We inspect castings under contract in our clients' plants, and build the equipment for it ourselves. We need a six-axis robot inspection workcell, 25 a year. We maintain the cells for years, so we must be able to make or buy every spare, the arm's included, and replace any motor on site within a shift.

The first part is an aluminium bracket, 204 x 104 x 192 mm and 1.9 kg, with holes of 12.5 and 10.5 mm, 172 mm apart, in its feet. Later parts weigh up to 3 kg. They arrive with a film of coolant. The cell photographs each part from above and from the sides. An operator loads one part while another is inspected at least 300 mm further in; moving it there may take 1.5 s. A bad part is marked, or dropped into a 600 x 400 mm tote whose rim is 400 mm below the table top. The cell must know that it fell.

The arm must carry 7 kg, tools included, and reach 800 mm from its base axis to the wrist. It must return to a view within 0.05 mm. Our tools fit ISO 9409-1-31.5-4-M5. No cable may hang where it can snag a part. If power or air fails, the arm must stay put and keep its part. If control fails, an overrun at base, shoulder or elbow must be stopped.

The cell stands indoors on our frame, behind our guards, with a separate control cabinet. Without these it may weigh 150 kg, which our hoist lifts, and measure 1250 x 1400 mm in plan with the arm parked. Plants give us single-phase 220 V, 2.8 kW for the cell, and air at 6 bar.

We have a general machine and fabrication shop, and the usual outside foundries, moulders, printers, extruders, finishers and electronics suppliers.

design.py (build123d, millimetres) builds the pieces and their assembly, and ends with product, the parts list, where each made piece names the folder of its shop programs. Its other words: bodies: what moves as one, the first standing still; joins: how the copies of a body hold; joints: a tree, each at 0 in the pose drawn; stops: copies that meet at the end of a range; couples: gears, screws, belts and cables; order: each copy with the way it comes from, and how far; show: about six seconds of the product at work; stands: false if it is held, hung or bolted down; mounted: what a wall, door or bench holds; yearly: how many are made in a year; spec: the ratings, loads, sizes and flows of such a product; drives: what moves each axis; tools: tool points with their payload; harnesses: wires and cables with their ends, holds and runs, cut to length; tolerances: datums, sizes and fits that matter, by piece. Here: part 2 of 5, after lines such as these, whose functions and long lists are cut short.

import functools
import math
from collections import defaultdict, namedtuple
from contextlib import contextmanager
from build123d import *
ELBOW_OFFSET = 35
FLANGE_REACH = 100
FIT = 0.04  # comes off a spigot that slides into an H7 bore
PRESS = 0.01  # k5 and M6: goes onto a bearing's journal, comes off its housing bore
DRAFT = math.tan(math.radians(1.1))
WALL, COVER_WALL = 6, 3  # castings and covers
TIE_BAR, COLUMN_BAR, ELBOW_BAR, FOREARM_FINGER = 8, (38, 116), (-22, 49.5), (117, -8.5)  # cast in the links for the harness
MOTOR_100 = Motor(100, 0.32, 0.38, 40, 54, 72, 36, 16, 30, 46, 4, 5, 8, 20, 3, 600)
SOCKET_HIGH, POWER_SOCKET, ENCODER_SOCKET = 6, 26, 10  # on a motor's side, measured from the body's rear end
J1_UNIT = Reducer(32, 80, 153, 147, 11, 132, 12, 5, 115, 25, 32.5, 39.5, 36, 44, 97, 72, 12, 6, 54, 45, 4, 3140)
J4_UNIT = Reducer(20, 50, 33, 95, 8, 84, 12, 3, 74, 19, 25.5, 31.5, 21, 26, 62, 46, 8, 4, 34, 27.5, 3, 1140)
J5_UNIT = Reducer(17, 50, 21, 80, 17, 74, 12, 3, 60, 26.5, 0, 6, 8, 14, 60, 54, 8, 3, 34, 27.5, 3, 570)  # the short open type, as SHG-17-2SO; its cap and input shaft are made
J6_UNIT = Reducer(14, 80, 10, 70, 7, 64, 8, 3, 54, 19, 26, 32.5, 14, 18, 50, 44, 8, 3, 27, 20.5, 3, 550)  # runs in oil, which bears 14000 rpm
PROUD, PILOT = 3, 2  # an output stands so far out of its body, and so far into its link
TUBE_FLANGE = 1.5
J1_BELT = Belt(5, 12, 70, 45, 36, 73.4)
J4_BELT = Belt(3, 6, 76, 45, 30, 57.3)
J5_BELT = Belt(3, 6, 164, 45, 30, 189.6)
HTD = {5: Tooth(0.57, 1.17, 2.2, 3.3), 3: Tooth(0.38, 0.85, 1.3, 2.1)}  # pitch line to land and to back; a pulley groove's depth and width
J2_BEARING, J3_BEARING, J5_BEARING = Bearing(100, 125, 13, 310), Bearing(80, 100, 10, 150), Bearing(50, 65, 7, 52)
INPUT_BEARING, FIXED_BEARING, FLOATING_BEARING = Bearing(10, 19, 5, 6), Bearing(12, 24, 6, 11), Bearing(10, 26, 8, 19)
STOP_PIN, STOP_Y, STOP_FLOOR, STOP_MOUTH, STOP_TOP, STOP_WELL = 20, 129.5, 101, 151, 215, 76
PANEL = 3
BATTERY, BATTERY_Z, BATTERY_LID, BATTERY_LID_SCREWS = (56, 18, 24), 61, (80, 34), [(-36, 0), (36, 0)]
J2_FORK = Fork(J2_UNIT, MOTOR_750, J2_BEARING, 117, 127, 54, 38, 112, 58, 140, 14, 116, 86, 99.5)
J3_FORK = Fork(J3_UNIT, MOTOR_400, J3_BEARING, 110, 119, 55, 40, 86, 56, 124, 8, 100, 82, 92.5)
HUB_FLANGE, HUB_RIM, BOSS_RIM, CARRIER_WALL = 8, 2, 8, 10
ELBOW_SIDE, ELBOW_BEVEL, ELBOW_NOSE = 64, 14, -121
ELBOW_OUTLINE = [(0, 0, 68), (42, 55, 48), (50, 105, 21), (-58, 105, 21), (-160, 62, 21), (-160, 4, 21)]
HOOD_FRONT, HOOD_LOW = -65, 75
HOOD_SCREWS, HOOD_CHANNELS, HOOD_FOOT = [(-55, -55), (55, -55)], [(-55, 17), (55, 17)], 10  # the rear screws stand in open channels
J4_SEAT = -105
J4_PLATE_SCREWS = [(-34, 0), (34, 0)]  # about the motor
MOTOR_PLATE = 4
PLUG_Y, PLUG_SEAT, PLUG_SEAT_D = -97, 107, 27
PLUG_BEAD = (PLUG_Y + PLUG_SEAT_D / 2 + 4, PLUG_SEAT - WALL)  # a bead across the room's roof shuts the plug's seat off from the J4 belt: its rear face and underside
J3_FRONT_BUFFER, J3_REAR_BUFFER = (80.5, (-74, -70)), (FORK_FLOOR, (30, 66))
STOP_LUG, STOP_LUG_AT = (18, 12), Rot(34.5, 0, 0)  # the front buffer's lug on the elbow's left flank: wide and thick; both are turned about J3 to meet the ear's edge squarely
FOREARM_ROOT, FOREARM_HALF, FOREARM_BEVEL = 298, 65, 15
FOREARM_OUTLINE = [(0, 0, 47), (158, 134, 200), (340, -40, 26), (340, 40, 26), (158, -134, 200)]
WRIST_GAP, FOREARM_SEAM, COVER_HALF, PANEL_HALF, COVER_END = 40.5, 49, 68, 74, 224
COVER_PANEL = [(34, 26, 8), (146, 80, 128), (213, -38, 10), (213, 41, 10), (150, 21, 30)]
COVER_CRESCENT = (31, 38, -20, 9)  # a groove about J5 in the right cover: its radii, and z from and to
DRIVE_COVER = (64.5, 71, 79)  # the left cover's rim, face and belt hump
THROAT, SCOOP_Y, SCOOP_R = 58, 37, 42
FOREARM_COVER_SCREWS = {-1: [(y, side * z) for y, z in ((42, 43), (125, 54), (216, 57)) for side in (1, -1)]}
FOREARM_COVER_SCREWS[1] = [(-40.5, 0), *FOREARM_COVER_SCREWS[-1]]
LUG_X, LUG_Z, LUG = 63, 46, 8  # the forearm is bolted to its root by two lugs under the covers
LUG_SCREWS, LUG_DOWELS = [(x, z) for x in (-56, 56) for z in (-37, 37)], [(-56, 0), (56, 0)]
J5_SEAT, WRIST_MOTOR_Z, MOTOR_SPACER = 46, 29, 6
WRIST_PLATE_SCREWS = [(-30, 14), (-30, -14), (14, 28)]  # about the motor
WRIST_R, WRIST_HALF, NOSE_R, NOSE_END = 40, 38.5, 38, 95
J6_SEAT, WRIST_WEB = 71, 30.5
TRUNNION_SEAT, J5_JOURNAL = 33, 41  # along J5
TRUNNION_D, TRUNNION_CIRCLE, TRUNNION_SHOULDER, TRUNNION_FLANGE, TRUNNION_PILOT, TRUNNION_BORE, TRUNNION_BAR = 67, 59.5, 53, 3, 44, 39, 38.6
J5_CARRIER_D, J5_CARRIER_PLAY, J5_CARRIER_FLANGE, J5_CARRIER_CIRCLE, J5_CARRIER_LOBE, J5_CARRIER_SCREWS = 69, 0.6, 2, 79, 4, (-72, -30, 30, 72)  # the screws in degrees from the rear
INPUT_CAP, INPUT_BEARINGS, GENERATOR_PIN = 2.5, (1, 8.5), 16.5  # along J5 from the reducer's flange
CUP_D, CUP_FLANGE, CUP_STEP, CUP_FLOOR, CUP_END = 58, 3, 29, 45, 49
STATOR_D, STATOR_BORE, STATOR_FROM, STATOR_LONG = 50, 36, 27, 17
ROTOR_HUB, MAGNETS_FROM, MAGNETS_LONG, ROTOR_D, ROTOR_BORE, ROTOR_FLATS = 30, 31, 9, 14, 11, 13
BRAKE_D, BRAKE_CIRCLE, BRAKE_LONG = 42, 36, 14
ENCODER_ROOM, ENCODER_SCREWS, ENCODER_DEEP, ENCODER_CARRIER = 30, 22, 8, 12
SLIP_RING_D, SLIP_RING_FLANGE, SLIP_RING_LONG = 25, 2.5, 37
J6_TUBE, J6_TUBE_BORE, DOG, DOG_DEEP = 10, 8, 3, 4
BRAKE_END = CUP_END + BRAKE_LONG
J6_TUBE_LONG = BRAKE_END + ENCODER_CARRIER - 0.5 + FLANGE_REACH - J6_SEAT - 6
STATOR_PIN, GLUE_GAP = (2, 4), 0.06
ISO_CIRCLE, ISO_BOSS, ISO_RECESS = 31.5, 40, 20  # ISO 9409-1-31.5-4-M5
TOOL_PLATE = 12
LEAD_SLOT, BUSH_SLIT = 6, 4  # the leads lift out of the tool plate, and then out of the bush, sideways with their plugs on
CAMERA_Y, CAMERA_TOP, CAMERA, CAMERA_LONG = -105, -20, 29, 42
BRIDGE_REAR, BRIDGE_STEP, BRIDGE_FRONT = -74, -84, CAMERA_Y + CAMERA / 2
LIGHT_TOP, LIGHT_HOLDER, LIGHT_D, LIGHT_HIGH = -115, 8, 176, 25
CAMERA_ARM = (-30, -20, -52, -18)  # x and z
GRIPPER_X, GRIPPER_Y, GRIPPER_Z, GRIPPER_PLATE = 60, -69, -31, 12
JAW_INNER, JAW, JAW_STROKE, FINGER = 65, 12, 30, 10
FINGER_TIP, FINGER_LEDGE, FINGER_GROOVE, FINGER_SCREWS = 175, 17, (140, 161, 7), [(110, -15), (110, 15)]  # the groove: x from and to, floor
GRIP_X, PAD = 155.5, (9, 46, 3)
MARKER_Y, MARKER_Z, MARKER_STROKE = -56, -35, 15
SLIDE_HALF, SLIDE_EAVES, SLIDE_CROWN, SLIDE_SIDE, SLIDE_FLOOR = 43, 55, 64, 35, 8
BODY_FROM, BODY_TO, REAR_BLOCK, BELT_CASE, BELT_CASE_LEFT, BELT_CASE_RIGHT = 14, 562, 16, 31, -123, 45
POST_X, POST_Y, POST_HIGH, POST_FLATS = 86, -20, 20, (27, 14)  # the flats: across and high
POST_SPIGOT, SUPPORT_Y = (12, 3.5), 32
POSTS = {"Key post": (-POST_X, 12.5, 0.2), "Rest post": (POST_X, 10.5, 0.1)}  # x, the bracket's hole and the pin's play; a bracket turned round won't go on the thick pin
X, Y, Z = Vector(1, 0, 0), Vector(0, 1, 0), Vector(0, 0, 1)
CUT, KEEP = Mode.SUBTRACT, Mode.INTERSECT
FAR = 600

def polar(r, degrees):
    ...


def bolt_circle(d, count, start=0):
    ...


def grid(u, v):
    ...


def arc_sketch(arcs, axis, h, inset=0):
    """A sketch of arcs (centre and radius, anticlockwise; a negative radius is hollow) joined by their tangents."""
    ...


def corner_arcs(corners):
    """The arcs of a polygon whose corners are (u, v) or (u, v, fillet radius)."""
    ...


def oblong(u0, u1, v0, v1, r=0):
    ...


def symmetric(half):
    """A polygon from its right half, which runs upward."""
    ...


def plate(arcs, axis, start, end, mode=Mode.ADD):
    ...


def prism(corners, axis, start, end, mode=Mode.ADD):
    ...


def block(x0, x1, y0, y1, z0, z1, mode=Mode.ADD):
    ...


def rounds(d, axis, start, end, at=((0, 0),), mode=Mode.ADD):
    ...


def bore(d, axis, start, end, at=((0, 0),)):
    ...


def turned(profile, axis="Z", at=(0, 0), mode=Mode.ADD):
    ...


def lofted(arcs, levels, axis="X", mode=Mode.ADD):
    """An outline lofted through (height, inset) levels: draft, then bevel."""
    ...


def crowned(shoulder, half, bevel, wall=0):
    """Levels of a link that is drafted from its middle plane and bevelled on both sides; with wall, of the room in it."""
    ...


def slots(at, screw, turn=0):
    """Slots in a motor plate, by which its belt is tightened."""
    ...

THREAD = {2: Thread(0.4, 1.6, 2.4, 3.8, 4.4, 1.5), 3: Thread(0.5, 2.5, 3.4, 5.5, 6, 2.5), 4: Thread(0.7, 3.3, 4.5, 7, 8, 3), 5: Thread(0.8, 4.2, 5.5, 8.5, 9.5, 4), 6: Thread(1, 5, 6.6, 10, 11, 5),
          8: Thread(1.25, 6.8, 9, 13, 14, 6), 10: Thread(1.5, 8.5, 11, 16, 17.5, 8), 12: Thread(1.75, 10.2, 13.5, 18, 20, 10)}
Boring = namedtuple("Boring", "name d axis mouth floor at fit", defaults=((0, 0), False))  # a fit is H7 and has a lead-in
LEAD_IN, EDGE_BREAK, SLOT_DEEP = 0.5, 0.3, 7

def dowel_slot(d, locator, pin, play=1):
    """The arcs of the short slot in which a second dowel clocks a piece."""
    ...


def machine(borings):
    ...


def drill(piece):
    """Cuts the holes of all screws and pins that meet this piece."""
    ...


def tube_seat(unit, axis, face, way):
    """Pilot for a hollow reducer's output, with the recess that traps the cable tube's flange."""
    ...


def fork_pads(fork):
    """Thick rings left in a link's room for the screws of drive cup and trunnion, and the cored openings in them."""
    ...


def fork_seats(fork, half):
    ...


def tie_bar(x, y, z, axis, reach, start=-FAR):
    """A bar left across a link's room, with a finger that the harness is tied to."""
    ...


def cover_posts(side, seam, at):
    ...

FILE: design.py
# ================================================================ elbow
@functools.cache
def elbow_body(wall=0):
    with BuildPart() as body:
        lofted(ELBOW_OUTLINE, crowned(ELBOW_SIDE - ELBOW_BEVEL, ELBOW_SIDE, ELBOW_BEVEL, wall))
        block(-FAR, FAR, -FAR, ELBOW_NOSE, -FAR, FAR, CUT)
    return body.part


def stop_lug(stock=0):
    (seat, (x, y)), (wide, thick) = J3_FRONT_BUFFER, STOP_LUG
    high = wide / 2 - x - ELBOW_SIDE
    with BuildPart() as lug:
        lofted(corner_arcs(oblong(y - wide / 2, y + wide / 2, seat - 2.5, seat + thick, 2)), [(-ELBOW_SIDE, 0), (-ELBOW_SIDE - high, DRAFT * high)])
        block(-FAR, FAR, -FAR, FAR, seat - stock, FAR, KEEP)
    return STOP_LUG_AT * lug.part


@functools.cache
def elbow_skin():
    with BuildPart() as skin:
        add([elbow_body(), stop_lug()])
        block(-FAR, FAR, HOOD_FRONT, FAR, HOOD_LOW, FAR, CUT)
    return skin.part


@functools.cache
def elbow_room():
    motor_z = ELBOW_OFFSET + J4_BELT.centres
    with BuildPart() as room:
        add(elbow_body(WALL))
        prism([(J4_SEAT + 10, -99), (99, -99), (99, 140), (-86, 140), (-86, 88), (J4_SEAT + 10, 79)], "X", -FAR, FAR, KEEP)
        block(-FAR, FAR, -FAR, *PLUG_BEAD, FAR, CUT)
        for side in (-1, 1):  # lugs for the J4 motor plate
            block(side * 26, side * 70, -90, HOOD_FRONT + 2, motor_z - 9, motor_z + 9, CUT)
        rounds(13, "Z", 40, HOOD_LOW + 2, HOOD_SCREWS + HOOD_CHANNELS, CUT)
        tie_bar(0, *ELBOW_BAR, "Y", 18)
        fork_pads(J3_FORK)
        turned([(0, -80), (34, -80), (34, J4_SEAT - 2), (46, J4_SEAT - 2), (46, ELBOW_NOSE - 20), (0, ELBOW_NOSE - 20)], "Y", (0, ELBOW_OFFSET))
    return room.part


ELBOW_BORES = [*fork_seats(J3_FORK, ELBOW_SIDE), Boring("reducer seat", J4_UNIT.od + 2, "Y", ELBOW_NOSE, J4_SEAT, (0, ELBOW_OFFSET)),
               Boring("reducer pilot", J4_UNIT.body, "Y", J4_SEAT, J4_SEAT + 11, (0, ELBOW_OFFSET), True), Boring("plug seat", PLUG_SEAT_D, "Z", PLUG_SEAT + 12, PLUG_SEAT, (0, PLUG_Y))]


def make_elbow():
    with BuildPart() as elbow:
        add(elbow_skin())
        add(elbow_room(), mode=CUT)
        machine(ELBOW_BORES)
        drill("Elbow")
    return elbow.part


def make_elbow_hood():
    with BuildPart() as room:
        add(elbow_body(COVER_WALL))
        rounds(13, "Z", 0, FAR, HOOD_SCREWS, CUT)
        for x, y in HOOD_CHANNELS:
            plate([(x, y, 7), (2 * x, y, 7)], "Z", 0, FAR, CUT)
    with BuildPart() as hood:
        add(elbow_body())
        block(-FAR, FAR, HOOD_FRONT + 0.5, FAR, HOOD_LOW, FAR, KEEP)
        add(room.part, mode=CUT)
        for x, y in HOOD_CHANNELS:
            plate([(x, y, 4.5), (2 * x, y, 4.5)], "Z", HOOD_LOW + HOOD_FOOT, FAR, CUT)
        drill("Elbow hood")
    return hood.part


# ================================================================ forearm
HAND_HOLE = oblong(94, 144, -32, 32, 12)
WRIST_MOTOR_Y = math.sqrt(J5_BELT.centres ** 2 - WRIST_MOTOR_Z ** 2)
FOREARM_INSIDE, FOREARM_WALL, ROOT_HUB = FOREARM_SEAM - WALL, 5, 12
ROOT_RIB, ROOT_RIB_WIDE = 11, 18  # with the wall; two ribs feed the root's flanges from its hub
ROOT_CORNERS = (84, 4)  # a chamfer takes the root's rear corners clear of the elbow fork's ears: its radius and size
FEED_BEAD = (12, 41)  # a bead along the top of the scoop feeds the left ear from the right one: its thickness with the wall, and its underside
THROAT_POCKET = (SCOOP_Y + 34, 4)  # the room follows the scoop into the root of each ear: y and radius of its tips


@functools.cache
def forearm_body(wall=0):
    with BuildPart() as body:
        lofted(FOREARM_OUTLINE, crowned(FOREARM_HALF - FOREARM_BEVEL, FOREARM_HALF, FOREARM_BEVEL, wall))
    return body.part


@functools.cache
def forearm_root_skin():
    with BuildPart() as skin:
        add(forearm_body())
        r, corner = ROOT_CORNERS
        turned([(0, COVER_END), (r, COVER_END), (r, FOREARM_ROOT, corner), (0, FOREARM_ROOT)], "Y", mode=KEEP)
    return skin.part


@functools.cache
def forearm_root_room():
    with BuildPart() as room:
        add(forearm_body(FOREARM_WALL))
        prism(symmetric([(FOREARM_INSIDE, COVER_END - 10), (FOREARM_INSIDE, COVER_END + 10, 4), (80, COVER_END + 10), (80, FOREARM_ROOT - 8)]), "Z", -FAR, FAR, KEEP)
        turned([(0, FOREARM_ROOT), (46, FOREARM_ROOT), (32, FOREARM_ROOT - ROOT_HUB - 2), (0, FOREARM_ROOT - ROOT_HUB - 2)], "Y", mode=CUT)
        half = ROOT_RIB_WIDE / 2
        block(-FAR, FAR, FOREARM_ROOT - ROOT_RIB, FAR, -half, half, CUT)
        for side in (-1, 1):
            block(side * (FOREARM_HALF - ROOT_RIB), side * FAR, 0, FAR, -half, half, CUT)
    return room.part


ROOT_BORES = [*tube_seat(J4_UNIT, "Y", FOREARM_ROOT - PILOT, -1), Boring("screw seat", J4_UNIT.out_circle + 12, "Y", FOREARM_ROOT - ROOT_HUB - 3, FOREARM_ROOT - ROOT_HUB)]


def make_forearm_root():
    with BuildPart() as root:
        add(forearm_root_skin())
        add(forearm_root_room(), mode=CUT)
        machine(ROOT_BORES)
        drill("Forearm root")
    return root.part


@functools.cache
def wrist_gap():
    with BuildPart() as gap:
        block(-WRIST_GAP, WRIST_GAP, -FAR, THROAT, -FAR, FAR)
        rounds(2 * SCOOP_R, "Z", -FAR, FAR, [(0, SCOOP_Y)])  # scoop for the nose
        block(-WRIST_GAP, WRIST_GAP, -FAR, FAR, -FAR, FAR, KEEP)
    return gap.part


@functools.cache
def forearm_skin():
    with BuildPart() as skin:
        add(forearm_body())
        block(-FOREARM_SEAM, FOREARM_SEAM, -FAR, COVER_END, -FAR, FAR, KEEP)
        block(-LUG_X, LUG_X, COVER_END - LUG, COVER_END, -LUG_Z, LUG_Z)
        add(wrist_gap(), mode=CUT)
    return skin.part


@functools.cache
def forearm_room():
    with BuildPart() as room:
        add(forearm_body(FOREARM_WALL))
        y, r = THROAT_POCKET
        plate(symmetric([(0, SCOOP_Y, -SCOOP_R - FOREARM_WALL), (FOREARM_INSIDE - r, y, r), (FOREARM_INSIDE, COVER_END + 10, 0)]), "Z", -FAR, FAR, KEEP)
        thick, low = FEED_BEAD
        rounds(2 * (SCOOP_R + thick), "Z", low, FAR, [(0, SCOOP_Y)], CUT)
        block(-FAR, FAR, THROAT, THROAT + thick, low, FAR, CUT)
        rounds(TIE_BAR - 1, "Y", THROAT, FOREARM_FINGER[0], [(0, FOREARM_FINGER[1])], CUT)
        for side in (-1, 1):
            rounds(12, "X", side * (FOREARM_INSIDE - 6), side * FOREARM_SEAM, FOREARM_COVER_SCREWS[side], CUT)
            z = -side * WRIST_MOTOR_Z
            prism(oblong(WRIST_MOTOR_Y - 23, WRIST_MOTOR_Y + 23, z - 21.5, z + 21.5, 4), "X", side * 30, side * 70)  # for the motor on the left, for the wrist's leads on the right
            prism(HAND_HOLE, "X", side * 30, side * 70)
        prism(oblong(WRIST_MOTOR_Y - 29, WRIST_MOTOR_Y, WRIST_MOTOR_Z - 8, WRIST_MOTOR_Z + 8, 3), "X", -30, -70)  # the motor's sockets pass here
    return room.part


LUG_SLOT = dowel_slot(5, *LUG_DOWELS)
FOREARM_BORES = [Boring("reducer pilot", J5_UNIT.od, "X", -FOREARM_SEAM, -J5_SEAT, fit=True), Boring("reducer clearance", J5_BEARING.od + 1, "X", -J5_SEAT, 1 - WRIST_GAP),
                 Boring("carrier seat", J5_CARRIER_D + J5_CARRIER_PLAY, "X", FOREARM_SEAM, WRIST_GAP - 1)]


def make_forearm():
    with BuildPart() as forearm:
        add(forearm_skin())
        add(forearm_room(), mode=CUT)
        machine(FOREARM_BORES)
        plate(LUG_SLOT, "Y", COVER_END, COVER_END - LUG, CUT)
        drill("Forearm")
    return forearm.part


def forearm_cover_body(side, wall):
    seam = (side * FOREARM_SEAM, DRAFT * FOREARM_SEAM + 1.3 * wall)
    with BuildPart() as body:
        if side > 0:
            lofted(FOREARM_OUTLINE, [seam, (COVER_HALF - wall, FOREARM_BEVEL + 0.5 * wall)])
            lofted(COVER_PANEL, [(COVER_HALF - wall, 1.1 * wall), (PANEL_HALF - wall, 6 + 0.5 * wall)])
        else:
            rim, face, hump = DRIVE_COVER
            lofted(FOREARM_OUTLINE, [seam, (0.4 * wall - rim, DRAFT * rim + wall), (wall - face, 8 + 0.4 * wall)])
            lofted([(0, 0, 32), (WRIST_MOTOR_Y, WRIST_MOTOR_Z, 27)], [(wall - face, 0.4 * wall), (wall - hump, 6 + 0.5 * wall)])
        block(-FAR, FAR, COVER_END - 0.5 - wall, FAR, -FAR, FAR, CUT)
    return body.part


def forearm_cover(side, piece):
    with BuildPart() as room:
        add(forearm_cover_body(side, 2.5))
        cover_posts(side, FOREARM_SEAM, FOREARM_COVER_SCREWS[side])
    with BuildPart() as cover:
        add(forearm_cover_body(side, 0))
        add(room.part, mode=CUT)
        block(-LUG_X - 0.5, LUG_X + 0.5, COVER_END - LUG, FAR, -LUG_Z - 0.5, LUG_Z + 0.5, CUT)
        drill(piece)
    return cover.part


def make_left_forearm_cover():
    return forearm_cover(-1, "Left forearm cover")


def make_right_forearm_cover():
    inner, outer, low, high = COVER_CRESCENT
    with BuildPart() as crescent:
        turned([(inner, COVER_HALF), (outer - 1, COVER_HALF - 1.2), (outer, COVER_HALF)], "X")
        block(0, FAR, 0, FAR, low, high, KEEP)
    with BuildPart() as cover:
        add(forearm_cover(1, "Right forearm cover"))
        add(crescent.part, mode=CUT)
    return cover.part


# ================================================================ wrist
NOSE_SEAT, WRIST_TAIL = J6_SEAT - CUP_FLANGE, BRAKE_END + ENCODER_CARRIER + SLIP_RING_LONG - J6_SEAT + 2


@functools.cache
def wrist_skin(half=WRIST_HALF):
    with BuildPart() as skin:
        rim = WRIST_R - DRAFT * half
        turned([(0, -half), (rim, -half), (WRIST_R, 0), (rim, half), (0, half)], "X")
        turned([(0, 0), (33, 0), (33, -41), (36, -45), (NOSE_R, -51), (NOSE_R, -NOSE_SEAT), (0, -NOSE_SEAT)], "Y")
        turned([(0, 0), (20, 0), (19, WRIST_TAIL), (15, WRIST_TAIL + 4), (0, WRIST_TAIL + 5)], "Y")  # dome over the slip ring
    return skin.part


@functools.cache
def wrist_room():
    with BuildPart() as room:
        turned([(0, 2 - WRIST_WEB), (WRIST_R - WALL, 2 - WRIST_WEB, 3), (WRIST_R - WALL, TRUNNION_SEAT - WALL, 3), (TRUNNION_PILOT / 2 - 2, TRUNNION_SEAT - WALL), (TRUNNION_PILOT / 2 - 2, 60), (0, 60)], "X")
        rounds(CUP_D - 6, "Y", -NOSE_SEAT - 20, 0)
        turned([(0, 0), (SLIP_RING_D / 2 + 2.5, 0), (SLIP_RING_D / 2 + 2, WRIST_TAIL, 1), (0, WRIST_TAIL)], "Y")
    return room.part


WRIST_BORES = [Boring("output pilot", J5_UNIT.out_d, "X", -WRIST_HALF, PILOT - WRIST_HALF, fit=True), Boring("trunnion seat", TRUNNION_D + 0.4, "X", WRIST_HALF, TRUNNION_SEAT),
               Boring("trunnion pilot", TRUNNION_PILOT, "X", TRUNNION_SEAT, TRUNNION_SEAT - WALL - 1, fit=True),
               Boring("drive cup pilot", CUP_D, "Y", -NOSE_SEAT, CUP_STEP + 0.5 - J6_SEAT, fit=True), Boring("drive cup clearance", J6_UNIT.body + 2, "Y", CUP_STEP + 0.5 - J6_SEAT, CUP_END + 1 - J6_SEAT)]


def make_wrist():
    with BuildPart() as wrist:
        add(wrist_skin())
        add(wrist_room(), mode=CUT)
        machine(WRIST_BORES)
        drill("Wrist")
    return wrist.part


# ================================================================ turned pieces of the joints
def cup_profile(fork):
    unit, seat = fork.unit, fork.output - fork.unit.above
    shoulder, end, floor, spigot = fork.cup_seat - seat, fork.motor_face - seat, -unit.below - 1, (fork.spigot - 1.5 * FIT) / 2
    return [(unit.body / 2, 0, 0.5), (unit.od / 2, 0, 0.5), (unit.od / 2, shoulder, 0.5), (spigot, shoulder), (spigot, end, 1),
            (fork.motor.pilot / 2, end, 0.5), (fork.motor.pilot / 2, floor), (unit.body / 2, floor)]


def trunnion_profile(fork):
    """z = 0 is the face that seats on the link."""
    start, r, spigot = fork.journal - fork.seat, (fork.bearing.bore + PRESS) / 2, (fork.opening - 1.5 * FIT) / 2
    end = start + fork.bearing.wide
    return [(r - 5, end, 1.5), (r, end, 0.8), (r, start), (r + 3, start), (max(spigot, r + 3) + 1, fork.flange), (fork.flange_d / 2, fork.flange, 0.5), (fork.flange_d / 2, 0, 0.5),
            (spigot, 0), (spigot, -3, 0.5), (spigot - 2.5, -3), (spigot - 2.5, fork.flange - 5), (r - 5, start)]


def carrier_profile(fork):
    """z = 0 seats in the cheek."""
    r, deep = (fork.bearing.od + FIT) / 2, fork.bearing.wide + 2
    return [(r, 0, 0.3), (r + CARRIER_WALL, 0, 0.5), (r + CARRIER_WALL, -deep, 0.5), (r, -deep, 1)]


def post_profile(hole, play):
    """The pin locates on a short land, so that the bracket lifts off without jamming."""
    r, (spigot, deep) = (hole - play) / 2, POST_SPIGOT
    return [(0, POST_HIGH + 23), (r - 0.4, POST_HIGH + 23, 1.5), (r, POST_HIGH + 4), (r, POST_HIGH), (15, POST_HIGH, 0.5), (15, 0, 0.5), ((spigot - FIT / 2) / 2, 0), ((spigot - FIT / 2) / 2, -deep, 0.4), (0, -deep)]


def hub_profile(fork):
    """z = 0 bears on the reducer's input; the sleeve reaches into its bore, as far as the motor's shaft."""
    unit, motor = fork.unit, fork.motor
    end = fork.motor_face + motor.reach - (fork.output - unit.above - unit.tail)
    sleeve = (unit.bore - FIT) / 2
    return [(motor.shaft / 2, end, 0.3), (sleeve, end, 1), (sleeve, 0), (unit.in_d / 2 + HUB_RIM, 0, 0.3), (unit.in_d / 2 + HUB_RIM, -HUB_FLANGE, 0.3), (motor.shaft / 2, -HUB_FLANGE, 0.8)]


def tube_profile(unit, past):
    """z = 0 lies on the reducer's output face; the tube ends so far past the input."""
    r, end = unit.bore / 2 - 1, -unit.above - unit.tail - past
    inside = r - 1.5
    return [(inside, TUBE_FLANGE, 0.5), (unit.shaft / 2 + 3.4, TUBE_FLANGE), (unit.shaft / 2 + 3.4, 0), (r, 0), (r, end), (inside, end, 0.3)]


def pitch_radius(belt, teeth):
    return belt.pitch * teeth / math.tau


def pulley_profile(belt, unit, recess, hole):
    """z = 0 bears on the reducer's input."""
    tip, face = pitch_radius(belt, belt.driven) - HTD[belt.pitch].land, belt.width + 2 - recess
    return [(hole / 2, face), (tip, face), (tip, -recess), (unit.in_d / 2, -recess, 0.4), (unit.in_d / 2, 0), (hole / 2, 0)]


J1_RECESS, WRIST_RECESS = 4.5, 2.5
WRIST_BELT_X = J5_SEAT + J5_UNIT.flange + J5_UNIT.tail + J5_BELT.width / 2 + 1 - WRIST_RECESS
KEY, KEY_LONG, KEY_ROOM, SPINDLE_KEY = 3, 8, 0.3, 25
INPUT_BORE, GENERATOR_HUB = (INPUT_BEARING.od - PRESS) / 2, INPUT_BEARINGS[1] + INPUT_BEARING.wide
FLANGE_THICK, FLANGE_COLLAR, FLANGE_SCALLOP = FLANGE_REACH - J6_SEAT - J6_UNIT.above, 3, 9
FLANGE_SCREWS = bolt_circle(J6_UNIT.out_circle, J6_UNIT.out_count, 22.5)
FLANGE_SLOT = dowel_slot(5, (0, 0), (0, ISO_CIRCLE / 2), 0.2)  # for the tool's pin
J5_CARRIER_FACE, J5_CARRIER_HOLES = FOREARM_SEAM + J5_CARRIER_FLANGE, [polar(J5_CARRIER_CIRCLE / 2, turn) for turn in J5_CARRIER_SCREWS]
J5_CARRIER_OUTLINE = [*((*at, J5_CARRIER_LOBE) for at in J5_CARRIER_HOLES), (0, 0, J5_CARRIER_D / 2 + 1)]
PROFILES = {  # (radius, height, chamfer)
    "J2 drive cup": cup_profile(J2_FORK), "J3 drive cup": cup_profile(J3_FORK),
    "J2 trunnion": trunnion_profile(J2_FORK), "J3 trunnion": trunnion_profile(J3_FORK),
    "J2 bearing carrier": carrier_profile(J2_FORK), "J3 bearing carrier": carrier_profile(J3_FORK),
    "J2 motor hub": hub_profile(J2_FORK), "J3 motor hub": hub_profile(J3_FORK),
    "J1 cable tube": tube_profile(J1_UNIT, 10), "J4 cable tube": tube_profile(J4_UNIT, 9),
    "J1 pulley": pulley_profile(J1_BELT, J1_UNIT, J1_RECESS, 35.5), "Wrist pulley": pulley_profile(J4_BELT, J4_UNIT, WRIST_RECESS, 20),
    "J5 trunnion": [(TRUNNION_BORE / 2, J5_JOURNAL + J5_BEARING.wide, 2.5), ((J5_BEARING.bore + PRESS) / 2, J5_JOURNAL + J5_BEARING.wide, 0.8), ((J5_BEARING.bore + PRESS) / 2, J5_JOURNAL), (TRUNNION_SHOULDER / 2, J5_JOURNAL),
                    (TRUNNION_SHOULDER / 2, TRUNNION_SEAT + TRUNNION_FLANGE), (TRUNNION_D / 2, TRUNNION_SEAT + TRUNNION_FLANGE, 0.3), (TRUNNION_D / 2, TRUNNION_SEAT, 0.3),
                    ((TRUNNION_PILOT - FIT) / 2, TRUNNION_SEAT), ((TRUNNION_PILOT - FIT) / 2, TRUNNION_SEAT - 3, 0.5), (TRUNNION_BORE / 2, TRUNNION_SEAT - 3, 1)],
    "J5 bearing carrier": [((J5_BEARING.od + FIT) / 2, J5_CARRIER_FACE, 0.5), (J5_CARRIER_CIRCLE / 2 + J5_CARRIER_LOBE + 0.5, J5_CARRIER_FACE, 0.3), (J5_CARRIER_CIRCLE / 2 + J5_CARRIER_LOBE + 0.5, FOREARM_SEAM, 0.3),
                           (J5_CARRIER_D / 2, FOREARM_SEAM), (J5_CARRIER_D / 2, WRIST_GAP, 0.3), ((J5_BEARING.od + FIT) / 2, WRIST_GAP, 0.5)],
    "J5 input cap": [(J5_UNIT.in_d / 2 + 0.5, -INPUT_CAP, 0.3), (J5_UNIT.od / 2, -INPUT_CAP), (J5_UNIT.od / 2, 0, 0.3), ((J5_UNIT.body - FIT) / 2, 0), ((J5_UNIT.body - FIT) / 2, PILOT, 0.3), (19.5, PILOT), (19.5, 5), (12.5, 8),
                     (12.5, GENERATOR_HUB, 0.5), (INPUT_BORE, GENERATOR_HUB, 0.3), (INPUT_BORE, INPUT_BEARINGS[1]), (8.2, INPUT_BEARINGS[1]), (8.2, INPUT_BEARINGS[0] + INPUT_BEARING.wide),
                     (INPUT_BORE, INPUT_BEARINGS[0] + INPUT_BEARING.wide), (INPUT_BORE, 0.5, 0.3), (J5_UNIT.in_d / 2 + 0.5, 0.5)],
    "J5 input shaft": [(0, -J5_UNIT.tail), ((J5_UNIT.in_d - FIT) / 2, -J5_UNIT.tail, 0.4), ((J5_UNIT.in_d - FIT) / 2, 0, 0.3), (6.2, 0), (6.2, INPUT_BEARINGS[0]), ((INPUT_BEARING.bore + PRESS) / 2, INPUT_BEARINGS[0]),
                       ((INPUT_BEARING.bore + PRESS) / 2, GENERATOR_HUB - 0.1, 0.4), (J5_UNIT.bore / 2 - 0.01, GENERATOR_HUB - 0.1), (J5_UNIT.bore / 2 - 0.01, J5_UNIT.above - 2, 0.5), (0, J5_UNIT.above - 2)],
    "J6 drive cup": [(J6_UNIT.body / 2, 0, 0.5), (J6_UNIT.od / 2, 0, 0.3), (J6_UNIT.od / 2, CUP_FLANGE, 0.3), ((CUP_D - FIT) / 2, CUP_FLANGE), ((CUP_D - FIT) / 2, CUP_STEP, 0.8), (J6_UNIT.body / 2, CUP_STEP), (J6_UNIT.body / 2, CUP_END, 0.5),
                     (ROTOR_D / 2 + 4, CUP_END, 0.3), (ROTOR_D / 2 + 4, CUP_FLOOR), (STATOR_D / 2 - 1, CUP_FLOOR), (STATOR_D / 2 - 1, STATOR_FROM + STATOR_LONG), ((STATOR_D + GLUE_GAP) / 2, STATOR_FROM + STATOR_LONG),
                     ((STATOR_D + GLUE_GAP) / 2, J6_UNIT.below + 0.5, 0.5), (J6_UNIT.body / 2, J6_UNIT.below + 0.5)],
    "J6 rotor shaft": [(ROTOR_BORE / 2, J6_UNIT.tail), (J6_UNIT.in_d / 2, J6_UNIT.tail), (J6_UNIT.in_d / 2, J6_UNIT.tail - PILOT, 0.3), ((ROTOR_HUB - FIT) / 2, J6_UNIT.tail - PILOT, 0.3), ((ROTOR_HUB - FIT) / 2, MAGNETS_FROM + MAGNETS_LONG, 0.4),
                       ((ROTOR_D - FIT) / 2, MAGNETS_FROM + MAGNETS_LONG), ((ROTOR_D - FIT) / 2, BRAKE_END + 0.5), ((ROTOR_FLATS - FIT) / 2, BRAKE_END + 0.5), ((ROTOR_FLATS - FIT) / 2, BRAKE_END + 3.5, 0.3), (ROTOR_BORE / 2, BRAKE_END + 3.5)],

    "Encoder carrier": [(ENCODER_ROOM / 2, 0, 0.3), (BRAKE_D / 2, 0, 0.3), (BRAKE_D / 2, ENCODER_CARRIER, 0.3), (ROTOR_FLATS / 2, ENCODER_CARRIER, 0.3), (ROTOR_FLATS / 2, ENCODER_DEEP), (ENCODER_ROOM / 2, ENCODER_DEEP)],
    "Nose cap": [(21, NOSE_END, 0.3), (NOSE_R, NOSE_END, 1.5), (NOSE_R, NOSE_SEAT + 0.3), (35.1, NOSE_SEAT + 0.3, 0.5), (35.1, J6_SEAT + J6_UNIT.flange), (27.5, J6_SEAT + J6_UNIT.flange, 0.3), (27.5, NOSE_END - 1.5), (21, NOSE_END - 1.5)],
    "Tool flange": [(ISO_RECESS / 2, 0, 0.5), (ISO_BOSS / 2, 0, 0.3), (ISO_BOSS / 2, FLANGE_COLLAR - FLANGE_THICK), (J6_UNIT.body / 2, FLANGE_COLLAR - FLANGE_THICK, 0.3), (J6_UNIT.body / 2, -FLANGE_THICK - PILOT, 0.3),
                    (J6_UNIT.out_d / 2, -FLANGE_THICK - PILOT, 0.3), (J6_UNIT.out_d / 2, -FLANGE_THICK), ((J6_TUBE + FIT) / 2, -FLANGE_THICK, 0.3), ((J6_TUBE + FIT) / 2, -6), (ISO_RECESS / 2, -6)],
    "Flange bush": [(4, TOOL_PLATE, 0.8), (5.9, TOOL_PLATE, 0.3), (5.9, -3.2), (9.8, -3.2), (9.8, -6, 0.3), (4, -6, 0.4)],  # lines the cable way; its collar lies under the tool plate's spigot
    "Light holder": [(20.5, 0), (69, 0), (69, 3, 0.5), (80, 3, 0.5), (80, -LIGHT_HOLDER, 0.5), (20.5, -LIGHT_HOLDER, 0.5)],
    "J1 stop pin": [(0, STOP_TOP), (STOP_PIN / 2 - 0.25, STOP_TOP, 1), (STOP_PIN / 2 - 0.25, STOP_TOP - 40), ((STOP_PIN - FIT) / 2, STOP_TOP - 40), ((STOP_PIN - FIT) / 2, STOP_FLOOR, 1), (0, STOP_FLOOR)],
    **{name: post_profile(hole, play) for name, (_, hole, play) in POSTS.items()},
}


def lathe_piece(piece):
    with BuildPart() as part:
        turned(PROFILES[piece])
        drill(piece)
    return part.part


def make_j2_drive_cup():
    return lathe_piece("J2 drive cup")


def make_j3_drive_cup():
    return lathe_piece("J3 drive cup")


def make_j2_trunnion():
    return lathe_piece("J2 trunnion")


def make_j3_trunnion():
    return lathe_piece("J3 trunnion")


def make_j2_bearing_carrier():
    return lathe_piece("J2 bearing carrier")


def make_j3_bearing_carrier():
    return lathe_piece("J3 bearing carrier")


def make_j1_stop_pin():
    return lathe_piece("J1 stop pin")


def make_j1_cable_tube():
    return lathe_piece("J1 cable tube")


def make_j4_cable_tube():
    return lathe_piece("J4 cable tube")


def make_j6_cable_tube():
    """z = 0 lies in the tool flange."""
    with BuildPart() as tube:
        add(make_ring(J6_TUBE_BORE, J6_TUBE, J6_TUBE_LONG))
        block(-FAR, FAR, -DOG / 2, DOG / 2, J6_TUBE_LONG - DOG_DEEP, FAR, CUT)
    return tube.part


def make_j5_trunnion():
    return lathe_piece("J5 trunnion")


def make_j5_bearing_carrier():
    with BuildPart() as carrier:
        add(lathe_piece("J5 bearing carrier"))
        plate(J5_CARRIER_OUTLINE, "Z", 0, FAR, KEEP)  # the cover leaves no room for a flange in front
    return carrier.part


def make_j5_input_cap():
    return lathe_piece("J5 input cap")


def make_j5_input_shaft():
    return lathe_piece("J5 input shaft")


def make_j6_drive_cup():
    return lathe_piece("J6 drive cup")


def make_j6_rotor_shaft():
    with BuildPart() as shaft:
        add(lathe_piece("J6 rotor shaft"))
        for side in (-1, 1):  # flats for the brake disc
            block(side * ROTOR_FLATS / 2, side * FAR, -FAR, FAR, CUP_END, FAR, CUT)
    return shaft.part


def make_encoder_carrier():
    return lathe_piece("Encoder carrier")


def make_nose_cap():
    return lathe_piece("Nose cap")


def make_tool_flange():
    with BuildPart() as flange:
        add(lathe_piece("Tool flange"))
        bore(FLANGE_SCALLOP, "Z", FLANGE_COLLAR - FLANGE_THICK, 0, FLANGE_SCREWS)  # the screws' heads pass the boss
        plate(FLANGE_SLOT, "Z", 0, -SLOT_DEEP, CUT)
    return flange.part


def make_flange_bush():
    with BuildPart() as bush:
        add(lathe_piece("Flange bush"))
        block(-9, -5, 0.05 - LEAD_SLOT / 2, LEAD_SLOT / 2 - 0.05, -4, 0)  # a key in the slot of the tool plate's spigot
        block(0, FAR, -BUSH_SLIT / 2, BUSH_SLIT / 2, -FAR, FAR, CUT)  # it faces away from the tool plate's slot
    return bush.part


def fixture_post(piece):
    with BuildPart() as post:
        add(lathe_piece(piece))
        for side in (-1, 1):
            block(-FAR, FAR, side * POST_FLATS[0] / 2, side * FAR, 0, POST_FLATS[1], CUT)
    return post.part


def make_rest_post():
    return fixture_post("Rest post")


def make_key_post():
    return fixture_post("Key post")


def key_top(shaft, key):
    return shaft / 2 + 0.4 * key


def motor_hub(piece, motor):
    with BuildPart() as hub:
        add(lathe_piece(piece))
        block(0, key_top(motor.shaft, motor.key) + KEY_ROOM, -motor.key / 2, motor.key / 2, -FAR, FAR, CUT)
    return hub.part


def make_j2_motor_hub():
    return motor_hub("J2 motor hub", J2_FORK.motor)


def make_j3_motor_hub():
    return motor_hub("J3 motor hub", J3_FORK.motor)


def pulley_grooves(belt, teeth, start, end):
    tooth = HTD[belt.pitch]
    root = pitch_radius(belt, teeth) - tooth.land - tooth.deep
    with BuildSketch(Plane.XY.offset(start)) as grooves:
        with PolarLocations(root + 3, teeth):
            SlotOverall(6, tooth.wide)
    extrude(grooves.sketch, amount=end - start, mode=CUT)


def toothed_pulley(piece, belt):
    with BuildPart() as pulley:
        add(lathe_piece(piece))
        pulley_grooves(belt, belt.driven, -10, 20)
    return pulley.part


def make_j1_pulley():
    return toothed_pulley("J1 pulley", J1_BELT)


def make_wrist_pulley():
    return toothed_pulley("Wrist pulley", J4_BELT)


def key_seat(shaft, at):
    reach = (KEY_LONG - KEY) / 2
    plate([(0, at - reach, KEY / 2), (0, at + reach, KEY / 2)], "X", key_top(shaft, KEY) - KEY, shaft, CUT)


def make_j4_motor_plate():
    with BuildPart() as mount:
        prism(symmetric([(22, -22, 3), (22, -9, 2), (41, -9, 3), (41, 9, 3), (22, 22, 3)]), "Z", 0, MOTOR_PLATE)
        bore(MOTOR_100.pilot + 0.3, "Z", 0, MOTOR_PLATE)
        slots(J4_PLATE_SCREWS, 4, 90)
        drill("J4 motor plate")
    return mount.part


def make_wrist_motor_plate():
    with BuildPart() as mount:
        prism(oblong(-37, 21, -22, 34, 4), "Z", 0, MOTOR_PLATE)
        bore(MOTOR_100.pilot + 0.3, "Z", 0, MOTOR_PLATE)
        slots(WRIST_PLATE_SCREWS, 3)
        drill("Wrist motor plate")
    return mount.part


# ================================================================ bought parts of the drives
def motor_screws(motor):
    return bolt_circle(motor.circle, 4, 45)


def make_motor(motor):
    """The face lies on z = 0 and the sockets look along +x."""
    half = motor.side / 2
    corner = motor.circle / math.sqrt(8) - THREAD[motor.screw].head / 2 - 0.8
    with BuildPart() as case:
        block(-half, half, -half, half, -motor.length, 0)
        rounds(motor.corners, "Z", -FAR, FAR, mode=KEEP)
        for x, y in grid(2, 2):  # room for the screws
            prism(oblong(*sorted((x * corner, x * FAR)), *sorted((y * corner, y * FAR)), 4), "Z", -FAR, -motor.flange, CUT)
        turned([(0, -motor.length), (motor.cap_d / 2, -motor.length), (motor.cap_d / 2, -motor.length - motor.cap, 3), (0, -motor.length - motor.cap)])  # encoder
        rounds(motor.pilot - FIT, "Z", 0, 2.5)
        for along, wide, deep in ((POWER_SOCKET, 13, 10), (ENCODER_SOCKET, 12, 7)):
            block(half - 1, half + SOCKET_HIGH, -wide / 2, wide / 2, along - motor.length - deep / 2, along - motor.length + deep / 2)
        bore(THREAD[motor.screw].clear, "Z", -motor.flange, 0, motor_screws(motor))
        bore(motor.shaft + 0.1, "Z", 8 - motor.length, 3)
        bore(motor.side / 2 + 1, "Z", 19.8 - motor.length, -motor.flange - 4.8)
    return case.part


def make_motor_shaft(motor):
    with BuildPart() as shaft:
        turned([(0, motor.reach), (motor.shaft / 2 - 0.01, motor.reach, 0.5), (motor.shaft / 2 - 0.01, 8.2 - motor.length), (0, 8.2 - motor.length)])
        rounds(motor.side / 2, "Z", 20 - motor.length, -motor.flange - 5)  # magnets and brake hub
        block(0, key_top(motor.shaft, motor.key), 0.01 - motor.key / 2, motor.key / 2 - 0.01, 0.3 * motor.reach, motor.reach)
    return shaft.part


def make_reducer_housing(unit):
    r = (unit.body - FIT) / 2
    with BuildPart() as housing:
        turned([(unit.shaft / 2 + 0.1, -unit.below), (r, -unit.below, 0.8), (r, 0), (unit.od / 2, 0), (unit.od / 2, unit.flange), (r, unit.flange), (r, unit.above - PROUD, 0.8),
                (unit.out_d / 2 + 0.05, unit.above - PROUD), (unit.out_d / 2 + 0.05, 2), (unit.shaft / 2 + 0.1, 2)])
        bore(THREAD[unit.screw].clear, "Z", 0, unit.flange, bolt_circle(unit.circle, unit.count, 180 / unit.count))
    return housing.part


def make_reducer_output(unit, piece):
    with BuildPart() as output:
        turned([(unit.shaft / 2 + 2.3, 2.1), ((unit.out_d - FIT) / 2, 2.1), ((unit.out_d - FIT) / 2, unit.above, 0.5), (unit.shaft / 2 + 0.3, unit.above), (unit.shaft / 2 + 0.3, 6), (unit.shaft / 2 + 2.3, 6)])
        drill(piece)
    return output.part


def make_reducer_input(unit, piece):
    with BuildPart() as shaft:
        turned([(unit.bore / 2, -unit.tail, 0.4), ((unit.in_d - FIT) / 2, -unit.tail, 0.4), ((unit.in_d - FIT) / 2, -unit.below - 0.2), (unit.shaft / 2, -unit.below - 0.2),
                (unit.shaft / 2, 2.1), (unit.shaft / 2 + 2, 2.1), (unit.shaft / 2 + 2, 5.5), (unit.shaft / 2, 5.5), (unit.shaft / 2, unit.above - 1), (unit.bore / 2, unit.above - 1)])
        drill(piece)
    return shaft.part


def make_bearing_ring(bearing, outer):
    inside, outside = bearing.bore / 2, bearing.od / 2
    race = inside + 0.4 * (outside - inside)
    with BuildPart() as ring:
        if outer:  # with its balls and seals, which stand back from the faces
            rim = outside - 0.3 * (outside - inside)
            turned([(race + 0.05, 0.4), (rim, 0.4), (rim, 0), (outside, 0, 0.4), (outside, bearing.wide, 0.4), (rim, bearing.wide), (rim, bearing.wide - 0.4), (race + 0.05, bearing.wide - 0.4)])
        else:
            turned([(inside, 0, 0.4), (race, 0), (race, bearing.wide), (inside, bearing.wide, 0.4)])
    return ring.part


def set_screw_height(belt, hub):
    return belt.width / 2 + 2 + hub / 2 if hub else 0


def make_motor_pulley(belt, shaft, key, hub):
    """z = 0 is the middle of the teeth."""
    half, tip = belt.width / 2 + 1, pitch_radius(belt, belt.driver) - HTD[belt.pitch].land
    with BuildPart() as pulley:
        turned([(shaft / 2, -half - 1, 0.4), (tip + 2.3, -half - 1), (tip + 2.3, -half), (tip, -half), (tip, half), (tip + 2.3, half), (tip + 2.3, half + 1), (shaft / 2, half + 1)])
        if hub:
            turned([(shaft / 2, half), (shaft / 2 + 5.5, half), (shaft / 2 + 5.5, half + 1 + hub), (shaft / 2, half + 1 + hub)])
        pulley_grooves(belt, belt.driver, -half, half)
        block(0, key_top(shaft, key) + KEY_ROOM, -key / 2, key / 2, -FAR, FAR, CUT)
        bore(3, "X", 0, FAR, [(0, set_screw_height(belt, hub))])
    return pulley.part


def make_pulley_set_screw(belt, shaft, key, hub):
    with BuildPart() as screw:
        rounds(3, "X", key_top(shaft, key), key_top(shaft, key) + 3, [(0, set_screw_height(belt, hub))])
    return screw.part


def make_belt(belt):
    """Round the driven pulley at the origin and the motor's pulley on +x."""
    tooth, big, small = HTD[belt.pitch], pitch_radius(belt, belt.driven), pitch_radius(belt, belt.driver)
    lean = math.asin((big - small) / belt.centres)
    wrap, run = big * (math.pi / 2 + lean), belt.centres * math.cos(lean)
    pitch = (wrap + run + small * (math.pi / 2 - lean)) * 2 / belt.teeth

    def point(s, h):  # s along the upper half from the far side of the driven pulley, h outside the pitch line
        if s < wrap:
            return -(big + h) * math.cos(s / big), (big + h) * math.sin(s / big)
        if s < wrap + run:
            return (big + h) * math.sin(lean) + (s - wrap) * math.cos(lean), (big + h) * math.cos(lean) - (s - wrap) * math.sin(lean)
        turn = lean + (s - wrap - run) / small
        return belt.centres + (small + h) * math.sin(turn), (small + h) * math.cos(turn)

    root, crest, land, top = 0.44 * tooth.wide, 0.2 * tooth.wide, 0.03 - tooth.land, 0.25 - tooth.land - tooth.deep
    upper = [point(k * pitch + u, h) for k in range(belt.teeth // 2 + 1) for u, h in ((-root, land), (-crest, top), (crest, top), (root, land))][2:-2]
    toothed = Wire.make_polygon([(x, y, -belt.width / 2) for x, y in upper + [(x, -y) for x, y in upper[::-1]]])
    back = arc_sketch([(0, 0, big + tooth.back), (belt.centres, 0, small + tooth.back)], "Z", -belt.width / 2).outer_wire()
    with BuildPart() as loop:
        extrude(Face(back, [toothed]), amount=belt.width, dir=Z, clean=False)
    return loop.part


def make_flexspline():
    """J5's fixed half: the bearing's outer ring with the hat-shaped flexspline."""
    unit = J5_UNIT
    r = (unit.od - FIT) / 2
    with BuildPart() as housing:
        turned([(unit.body / 2, 0), (r, 0), (r, unit.flange, 0.3), (unit.body / 2 + 0.05, unit.flange), (unit.body / 2 + 0.05, 3), (21.5, 3), (21.5, unit.above - 1), (21, unit.above - 1), (21, 2.5), (unit.body / 2, 2.5)])
        bore(THREAD[unit.screw].clear, "Z", 0, unit.flange, bolt_circle(unit.circle, unit.count, 180 / unit.count))
    return housing.part


def make_circular_spline():
    with BuildPart() as output:
        turned([(21.6, 3.1), ((J5_UNIT.out_d - FIT) / 2, 3.1), ((J5_UNIT.out_d - FIT) / 2, J5_UNIT.above, 0.5), (21.6, J5_UNIT.above)])
        drill("J5 reducer output")
    return output.part


def make_wave_generator():
    unit = J5_UNIT
    with BuildPart() as cam:
        turned([(unit.bore / 2, GENERATOR_HUB), (unit.shaft / 2, GENERATOR_HUB), (unit.shaft / 2, unit.above - 7), (20.95, unit.above - 7), (20.95, unit.above - 1), (unit.bore / 2, unit.above - 1)])
        bore(3, "X", -unit.shaft, unit.shaft, [(0, GENERATOR_PIN)])
    return cam.part


def make_j6_stator():
    with BuildPart() as stator:
        turned([(STATOR_BORE / 2, 0), (STATOR_D / 2, 0, 0.5), (STATOR_D / 2, STATOR_LONG, 0.3), (STATOR_BORE / 2, STATOR_LONG)])
        d, long = STATOR_PIN
        block(-FAR, long + 0.1 - J6_UNIT.body / 2, -(d + FIT) / 2, (d + FIT) / 2, 0, FAR, CUT)  # keyway
    return stator.part


def make_j6_brake():
    with BuildPart() as brake:
        add(make_ring(ROTOR_D + 1, BRAKE_D, BRAKE_LONG))
        bore(30.2, "Z", 1.95, 5.05)
        bore(THREAD[3].clear, "Z", 0, BRAKE_LONG, bolt_circle(BRAKE_CIRCLE, 3, 30))
    return brake.part


def make_j6_brake_disc():
    with BuildPart() as hole:
        rounds(ROTOR_D, "Z", 0, BRAKE_LONG)
        block(-(ROTOR_FLATS + FIT) / 2, (ROTOR_FLATS + FIT) / 2, -FAR, FAR, 0, FAR, KEEP)
    with BuildPart() as disc:
        rounds(30, "Z", 2, 5)
        add(hole.part, mode=CUT)
    return disc.part


def make_j6_encoder():
    with BuildPart() as head:
        add(make_ring(ROTOR_BORE + 1, ENCODER_ROOM - 0.1, ENCODER_DEEP / 2))
        drill("J6 encoder")
    return head.part


def make_slip_ring():
    with BuildPart() as case:
        turned([(4, 0), (BRAKE_D / 2, 0), (BRAKE_D / 2, SLIP_RING_FLANGE), (SLIP_RING_D / 2, SLIP_RING_FLANGE), (SLIP_RING_D / 2, SLIP_RING_LONG, 1), (0, SLIP_RING_LONG), (0, SLIP_RING_LONG - 3), (6, SLIP_RING_LONG - 3), (6, 3), (4, 3)])
        bore(THREAD[3].clear, "Z", 0, SLIP_RING_FLANGE, bolt_circle(BRAKE_CIRCLE, 3, 90))
    return case.part


def make_slip_ring_rotor():
    with BuildPart() as rotor:
        turned([(0, -2 * DOG_DEEP), (3.95, -2 * DOG_DEEP, 0.5), (3.95, 3.05), (5.95, 3.05), (5.95, SLIP_RING_LONG - 3.05), (0, SLIP_RING_LONG - 3.05)])
        block(-J6_TUBE / 2, J6_TUBE / 2, 0.05 - DOG / 2, DOG / 2 - 0.05, -DOG_DEEP, -0.5)
    return rotor.part


def make_parallel_key():
    reach = (KEY_LONG - KEY) / 2
    with BuildPart() as key:
        plate([(0, -reach, KEY / 2), (0, reach, KEY / 2)], "X", -KEY, 0)
    return key.part


def make_screw(size, length):
    thread = THREAD[size]
    with BuildPart() as screw:
        turned([(0, -length), (size / 2, -length), (size / 2, 0), (thread.head / 2, 0), (thread.head / 2, size), (0, size)])
        prism(bolt_circle(thread.key / math.cos(math.pi / 6), 6), "Z", 0.45 * size, size, CUT)
    return screw.part


def make_lid_screw():
    with BuildPart() as screw:
        turned([(0, -8), (1.5, -8), (1.5, -1.86), (3.36, 0), (0, 0)])
        prism(bolt_circle(2.3, 6), "Z", -1.2, 0, CUT)
    return screw.part


def make_button_screw(length):
    with BuildPart() as screw:
        turned([(0, -length), (1.5, -length), (1.5, 0), (2.85, 0), (2.85, 0.25), (2.6, 0.7), (1.15, 1.65), (0, 1.65)])
        prism(bolt_circle(2.2, 6), "Z", 0.6, 2, CUT)
    return screw.part


def make_set_screw(size, length):
    with BuildPart() as screw:
        turned([(0, -length), (size / 2, -length, 0.12 * size), (size / 2, 0), (0, 0)])
        prism(bolt_circle(size / 2 / math.cos(math.pi / 6), 6), "Z", -0.39 * length, 0, CUT)
    return screw.part


def make_clinch_nut():
    with BuildPart() as nut:
        turned([(1.5, -0.9), (2.1, -0.9), (2.1, 0), (3.15, 0), (3.15, 1.5), (1.5, 1.5)])
    return nut.part


def make_pin(d, length):
    with BuildPart() as pin:
        turned([(0, 0), (d / 2, 0, 0.4), (d / 2, length, 0.4), (0, length)])
    return pin.part


def make_ring(inside, outside, thick):
    with BuildPart() as ring:
        rounds(outside, "Z", 0, thick)
        bore(inside, "Z", 0, thick)
    return ring.part


def make_standoff(size, flats, length, piece):
    with BuildPart() as post:
        prism(bolt_circle(flats / math.cos(math.pi / 6), 6), "Z", 0, length)
        rounds(size, "Z", -6, 0)
        drill(piece)
    return post.part


def make_earth_nut():
    with BuildPart() as nut:
        prism(bolt_circle(7 / math.cos(math.pi / 6), 6), "Z", 0, 3.2)
        bore(4, "Z", 0, FAR)
    return nut.part


EARTH_WAYS = [(0, 8 * k - 20) for k in range(6)]


def make_earth_bar():
    with BuildPart() as bar:
        block(-4.5, 4.5, -35, 35, 0, 9)
        bore(4.5, "Z", 2, 9, EARTH_WAYS)
        rounds(6, "X", -7, -4.5, [(y, 5.5) for _, y in EARTH_WAYS])
        drill("Earth bar")
    return bar.part


def make_stud_part(size, stud, d, high, key=0):
    """A buffer, stop, rest or plug: a round body on a threaded stud."""
    with BuildPart() as part:
        turned([(0, -stud), (size / 2, -stud), (size / 2, 0), (d / 2, 0), (d / 2, high, 1), (0, high)])
        if key:
            prism(bolt_circle(key / math.cos(math.pi / 6), 6), "Z", high - 0.7 * key, high, CUT)
    return part.part


def make_panel_socket(thread):
    """Its flange lies behind the plate and its nut in front, so that it leaves the plate with its wires on."""
    with BuildPart() as socket:
        turned([(0, -14), (thread / 2, -14), (thread / 2, -PANEL - 3), (thread / 2 + 3, -PANEL - 3), (thread / 2 + 3, -PANEL), (thread / 2, -PANEL), (thread / 2, 16, 0.5), (thread / 2 - 2, 16), (thread / 2 - 2, 5), (0, 5)])
    return socket.part


def make_panel_nut(thread):
    with BuildPart() as nut:
        prism(bolt_circle((thread + 4) / math.cos(math.pi / 6), 6, 30), "Z", 0, 4)
        bore(thread, "Z", -FAR, FAR)
    return nut.part


def make_battery():
    long, wide, high = BATTERY
    with BuildPart() as battery:
        prism(symmetric([(wide / 2, 0), (wide / 2, high, 4)]), "X", -long / 2, long / 2)
        drill("Encoder battery")
    return battery.part


# ================================================================ tool head
TOOL_OUTLINE = [(GRIPPER_X, -98, 5), (GRIPPER_X, 2, 3), (25, 2, 7), (25, 25, 15), (-25, 25, 22), (-25, -6, 7), (-50, -6, 3), (-50, -22, 3), (-32, -32, 7), (-32, -56, 5), (-18, -98, 5)]
TOOL_SPIGOT = 3
TOOL_LEAD_SLOT = [(x, 0, LEAD_SLOT / 2) for x in (-28, 0)]
TOOL_BORES = [Boring("cable way", 12, "Y", TOOL_SPIGOT, -TOOL_PLATE - 0.5)]
CAMERA_ARM_OUTLINE = oblong(BRIDGE_REAR, -TOOL_PLATE, *CAMERA_ARM[2:])
CAMERA_ARM_BORES = [Boring("way for the marker's rod", 9, "X", CAMERA_ARM[0], CAMERA_ARM[1] + 0.5, (MARKER_Y, MARKER_Z))]
GRIPPER_PLATE_OUTLINE = oblong(GRIPPER_Y - 35, -TOOL_PLATE, GRIPPER_Z - 35, GRIPPER_Z + 33)
BRIDGE_OUTLINE = [(18, LIGHT_TOP), (18, CAMERA_ARM[2], 7), (GRIPPER_X - GRIPPER_PLATE, CAMERA_ARM[2]), (GRIPPER_X - GRIPPER_PLATE, CAMERA_ARM[3]),
                  (CAMERA_ARM[0], CAMERA_ARM[3]), (CAMERA_ARM[0], CAMERA_ARM[2]), (-18, CAMERA_ARM[2], 7), (-18, LIGHT_TOP)]
FINGER_HALF = 24
FINGER_OUTLINE = [(94, -FINGER), (FINGER_TIP, -FINGER, 2), (FINGER_TIP, JAW, 1), (FINGER_TIP - 8, FINGER_LEDGE, 1), (157, FINGER_LEDGE), (150, JAW, 10.5), (132, JAW, 1), (132, 0, 10.5), (94, 0)]


def make_tool_plate():
    with BuildPart() as adapter:
        prism(TOOL_OUTLINE, "Y", -TOOL_PLATE, 0)
        turned([(0, 0), ((ISO_RECESS - FIT) / 2, 0), ((ISO_RECESS - FIT) / 2, TOOL_SPIGOT, 0.3), (0, TOOL_SPIGOT)], "Y")
        machine(TOOL_BORES)
        plate(TOOL_LEAD_SLOT, "Y", TOOL_SPIGOT, -TOOL_PLATE, CUT)
        drill("Tool plate")
    return adapter.part


def make_gripper_plate():
    with BuildPart() as side:
        prism(GRIPPER_PLATE_OUTLINE, "X", GRIPPER_X - GRIPPER_PLATE, GRIPPER_X)
        drill("Gripper plate")
    return side.part


def make_camera_arm():
    with BuildPart() as arm:
        prism(CAMERA_ARM_OUTLINE, "X", *CAMERA_ARM[:2])
        machine(CAMERA_ARM_BORES)
        drill("Camera arm")
    return arm.part


def make_camera_bridge():
    with BuildPart() as bridge:
        prism(BRIDGE_OUTLINE, "Y", BRIDGE_FRONT, BRIDGE_REAR)
        block(-FAR, FAR, BRIDGE_FRONT, BRIDGE_STEP, -FAR, CAMERA_TOP - CAMERA_LONG + 1, CUT)  # room for the lens
        drill("Camera bridge")
    return bridge.part


def make_light_holder():
    return lathe_piece("Light holder")


def make_finger():
    """y = 0 lies on the jaw's outer face."""
    with BuildPart() as finger:
        prism(FINGER_OUTLINE, "Z", -FINGER_HALF, FINGER_HALF)
        block(*FINGER_GROOVE, FAR, -FAR, FAR, CUT)  # its square outer wall is a ledge 7 mm under the bracket's roof, inside the bracket's window
        drill("Finger")
    return finger.part


def make_finger_pad():
    with BuildPart() as pad:
        prism(oblong(-PAD[0] / 2, PAD[0] / 2, -PAD[1] / 2, PAD[1] / 2, 1), "Z", 0, PAD[2])
    return pad.part


def make_ring_light():
    with BuildPart() as light:
        turned([(45, 0), (LIGHT_D / 2, 0, 1.5), (LIGHT_D / 2, -LIGHT_HIGH, 1), (LIGHT_D / 2 - 6, -LIGHT_HIGH), (45, -12)])
        bore(5, "Z", 3 - LIGHT_HIGH, -5, bolt_circle(LIGHT_D, 56))  # cooling flutes
        drill("Ring light")
    return light.part


def make_camera():
    with BuildPart() as camera:
        prism(oblong(-CAMERA / 2, CAMERA / 2, -CAMERA / 2, CAMERA / 2, 2), "Z", -CAMERA_LONG, 0)
        rounds(10, "Z", 0, 2)
        bore(25.4, "Z", -CAMERA_LONG, 6 - CAMERA_LONG)  # C-mount
        drill("Camera")
    return camera.part


def make_lens():
    with BuildPart() as lens:
        turned([(0, 4), (12.7, 4), (12.7, 0), (20, 0, 1.5), (20, -34), (19, -34), (19, -36), (20, -36), (20, -62, 1), (16, -62), (16, -59), (0, -59)])
        rounds(7, "X", 19, 30, [(0, -43)])  # focus lock
    return lens.part


PINION_X, PINION_R = GRIPPER_X + 36, 6
JAW_RODS = [(GRIPPER_X + 18, 21), (PINION_X, -PINION_R - 5)]  # piston rod and rack; the other jaw is turned over, so that its rods pass these


def make_gripper_body():
    with BuildPart() as body:
        prism(oblong(GRIPPER_X, GRIPPER_X + 50, -35, 35, 2), "Y", -35, 35)
        for x in (32, 42):  # switch grooves
            block(GRIPPER_X + x - 2, GRIPPER_X + x + 2, -35, 35, 31, 35, CUT)
        for z in (8, -14):
            block(GRIPPER_X + 46, GRIPPER_X + 50, -35, 35, z - 2, z + 2, CUT)
        bore(10.1, "Y", -35, 35, [(x, side * z) for x, z in JAW_RODS for side in (-1, 1)])
        bore(2 * PINION_R - 0.1, "X", PINION_X - 5.1, PINION_X + 5.1)
        drill("Gripper body")
    return body.part


def make_gripper_pinion():
    with BuildPart() as pinion:
        rounds(2 * PINION_R - 0.2, "Z", -5, 5)
    return pinion.part


def make_gripper_jaw():
    with BuildPart() as jaw:
        prism(oblong(GRIPPER_X + 2, 121, -28, 28, 2), "Y", -JAW_INNER - JAW, -JAW_INNER)
        rounds(10, "Y", -JAW_INNER, 3, JAW_RODS)
        bore(THREAD[5].core, "Y", -JAW_INNER - JAW, -JAW_INNER, FINGER_SCREWS)
        drill("Gripper jaw")
    return jaw.part


def make_marker_cylinder():
    with BuildPart() as cylinder:
        prism(oblong(-12.5, 12.5, -12.5, 12.5, 3), "Z", -32, 0)
        bore(6.1, "Z", -28, 0)
        drill("Marker cylinder")
    return cylinder.part


def make_marker_rod():
    with BuildPart() as rod:
        turned([(0, -28), (3, -28), (3, 14), (2, 14), (2, 20), (0, 20)])
    return rod.part


def make_ink_stamp():
    with BuildPart() as stamp:
        turned([(2, 14), (6, 14), (6, 26), (3, 29), (3, 32), (0, 32), (0, 22), (2, 22)])
    return stamp.part


VALVES = (-12, 44, -36, -96, -72)  # x from and to, front, z from and to


def make_valve_block():
    x0, x1, front, z0, z1 = VALVES
    with BuildPart() as valves:
        prism(oblong(x0, x1, z0, z1, 2), "Y", front, -TOOL_PLATE)
        drill("Valve block")
    return valves.part


# ================================================================ slides
SLIDE_ROOF = [(SLIDE_HALF, SLIDE_EAVES, 3), (0, SLIDE_CROWN, 150)]
REAR_FACE = BODY_TO + REAR_BLOCK
SLIDE_MOTOR_FACE = BODY_TO + 8
BELT_CASE_SCREWS = [(x, z) for x in (BELT_CASE_LEFT + 5, BELT_CASE_RIGHT - 5) for z in (16, 42)]
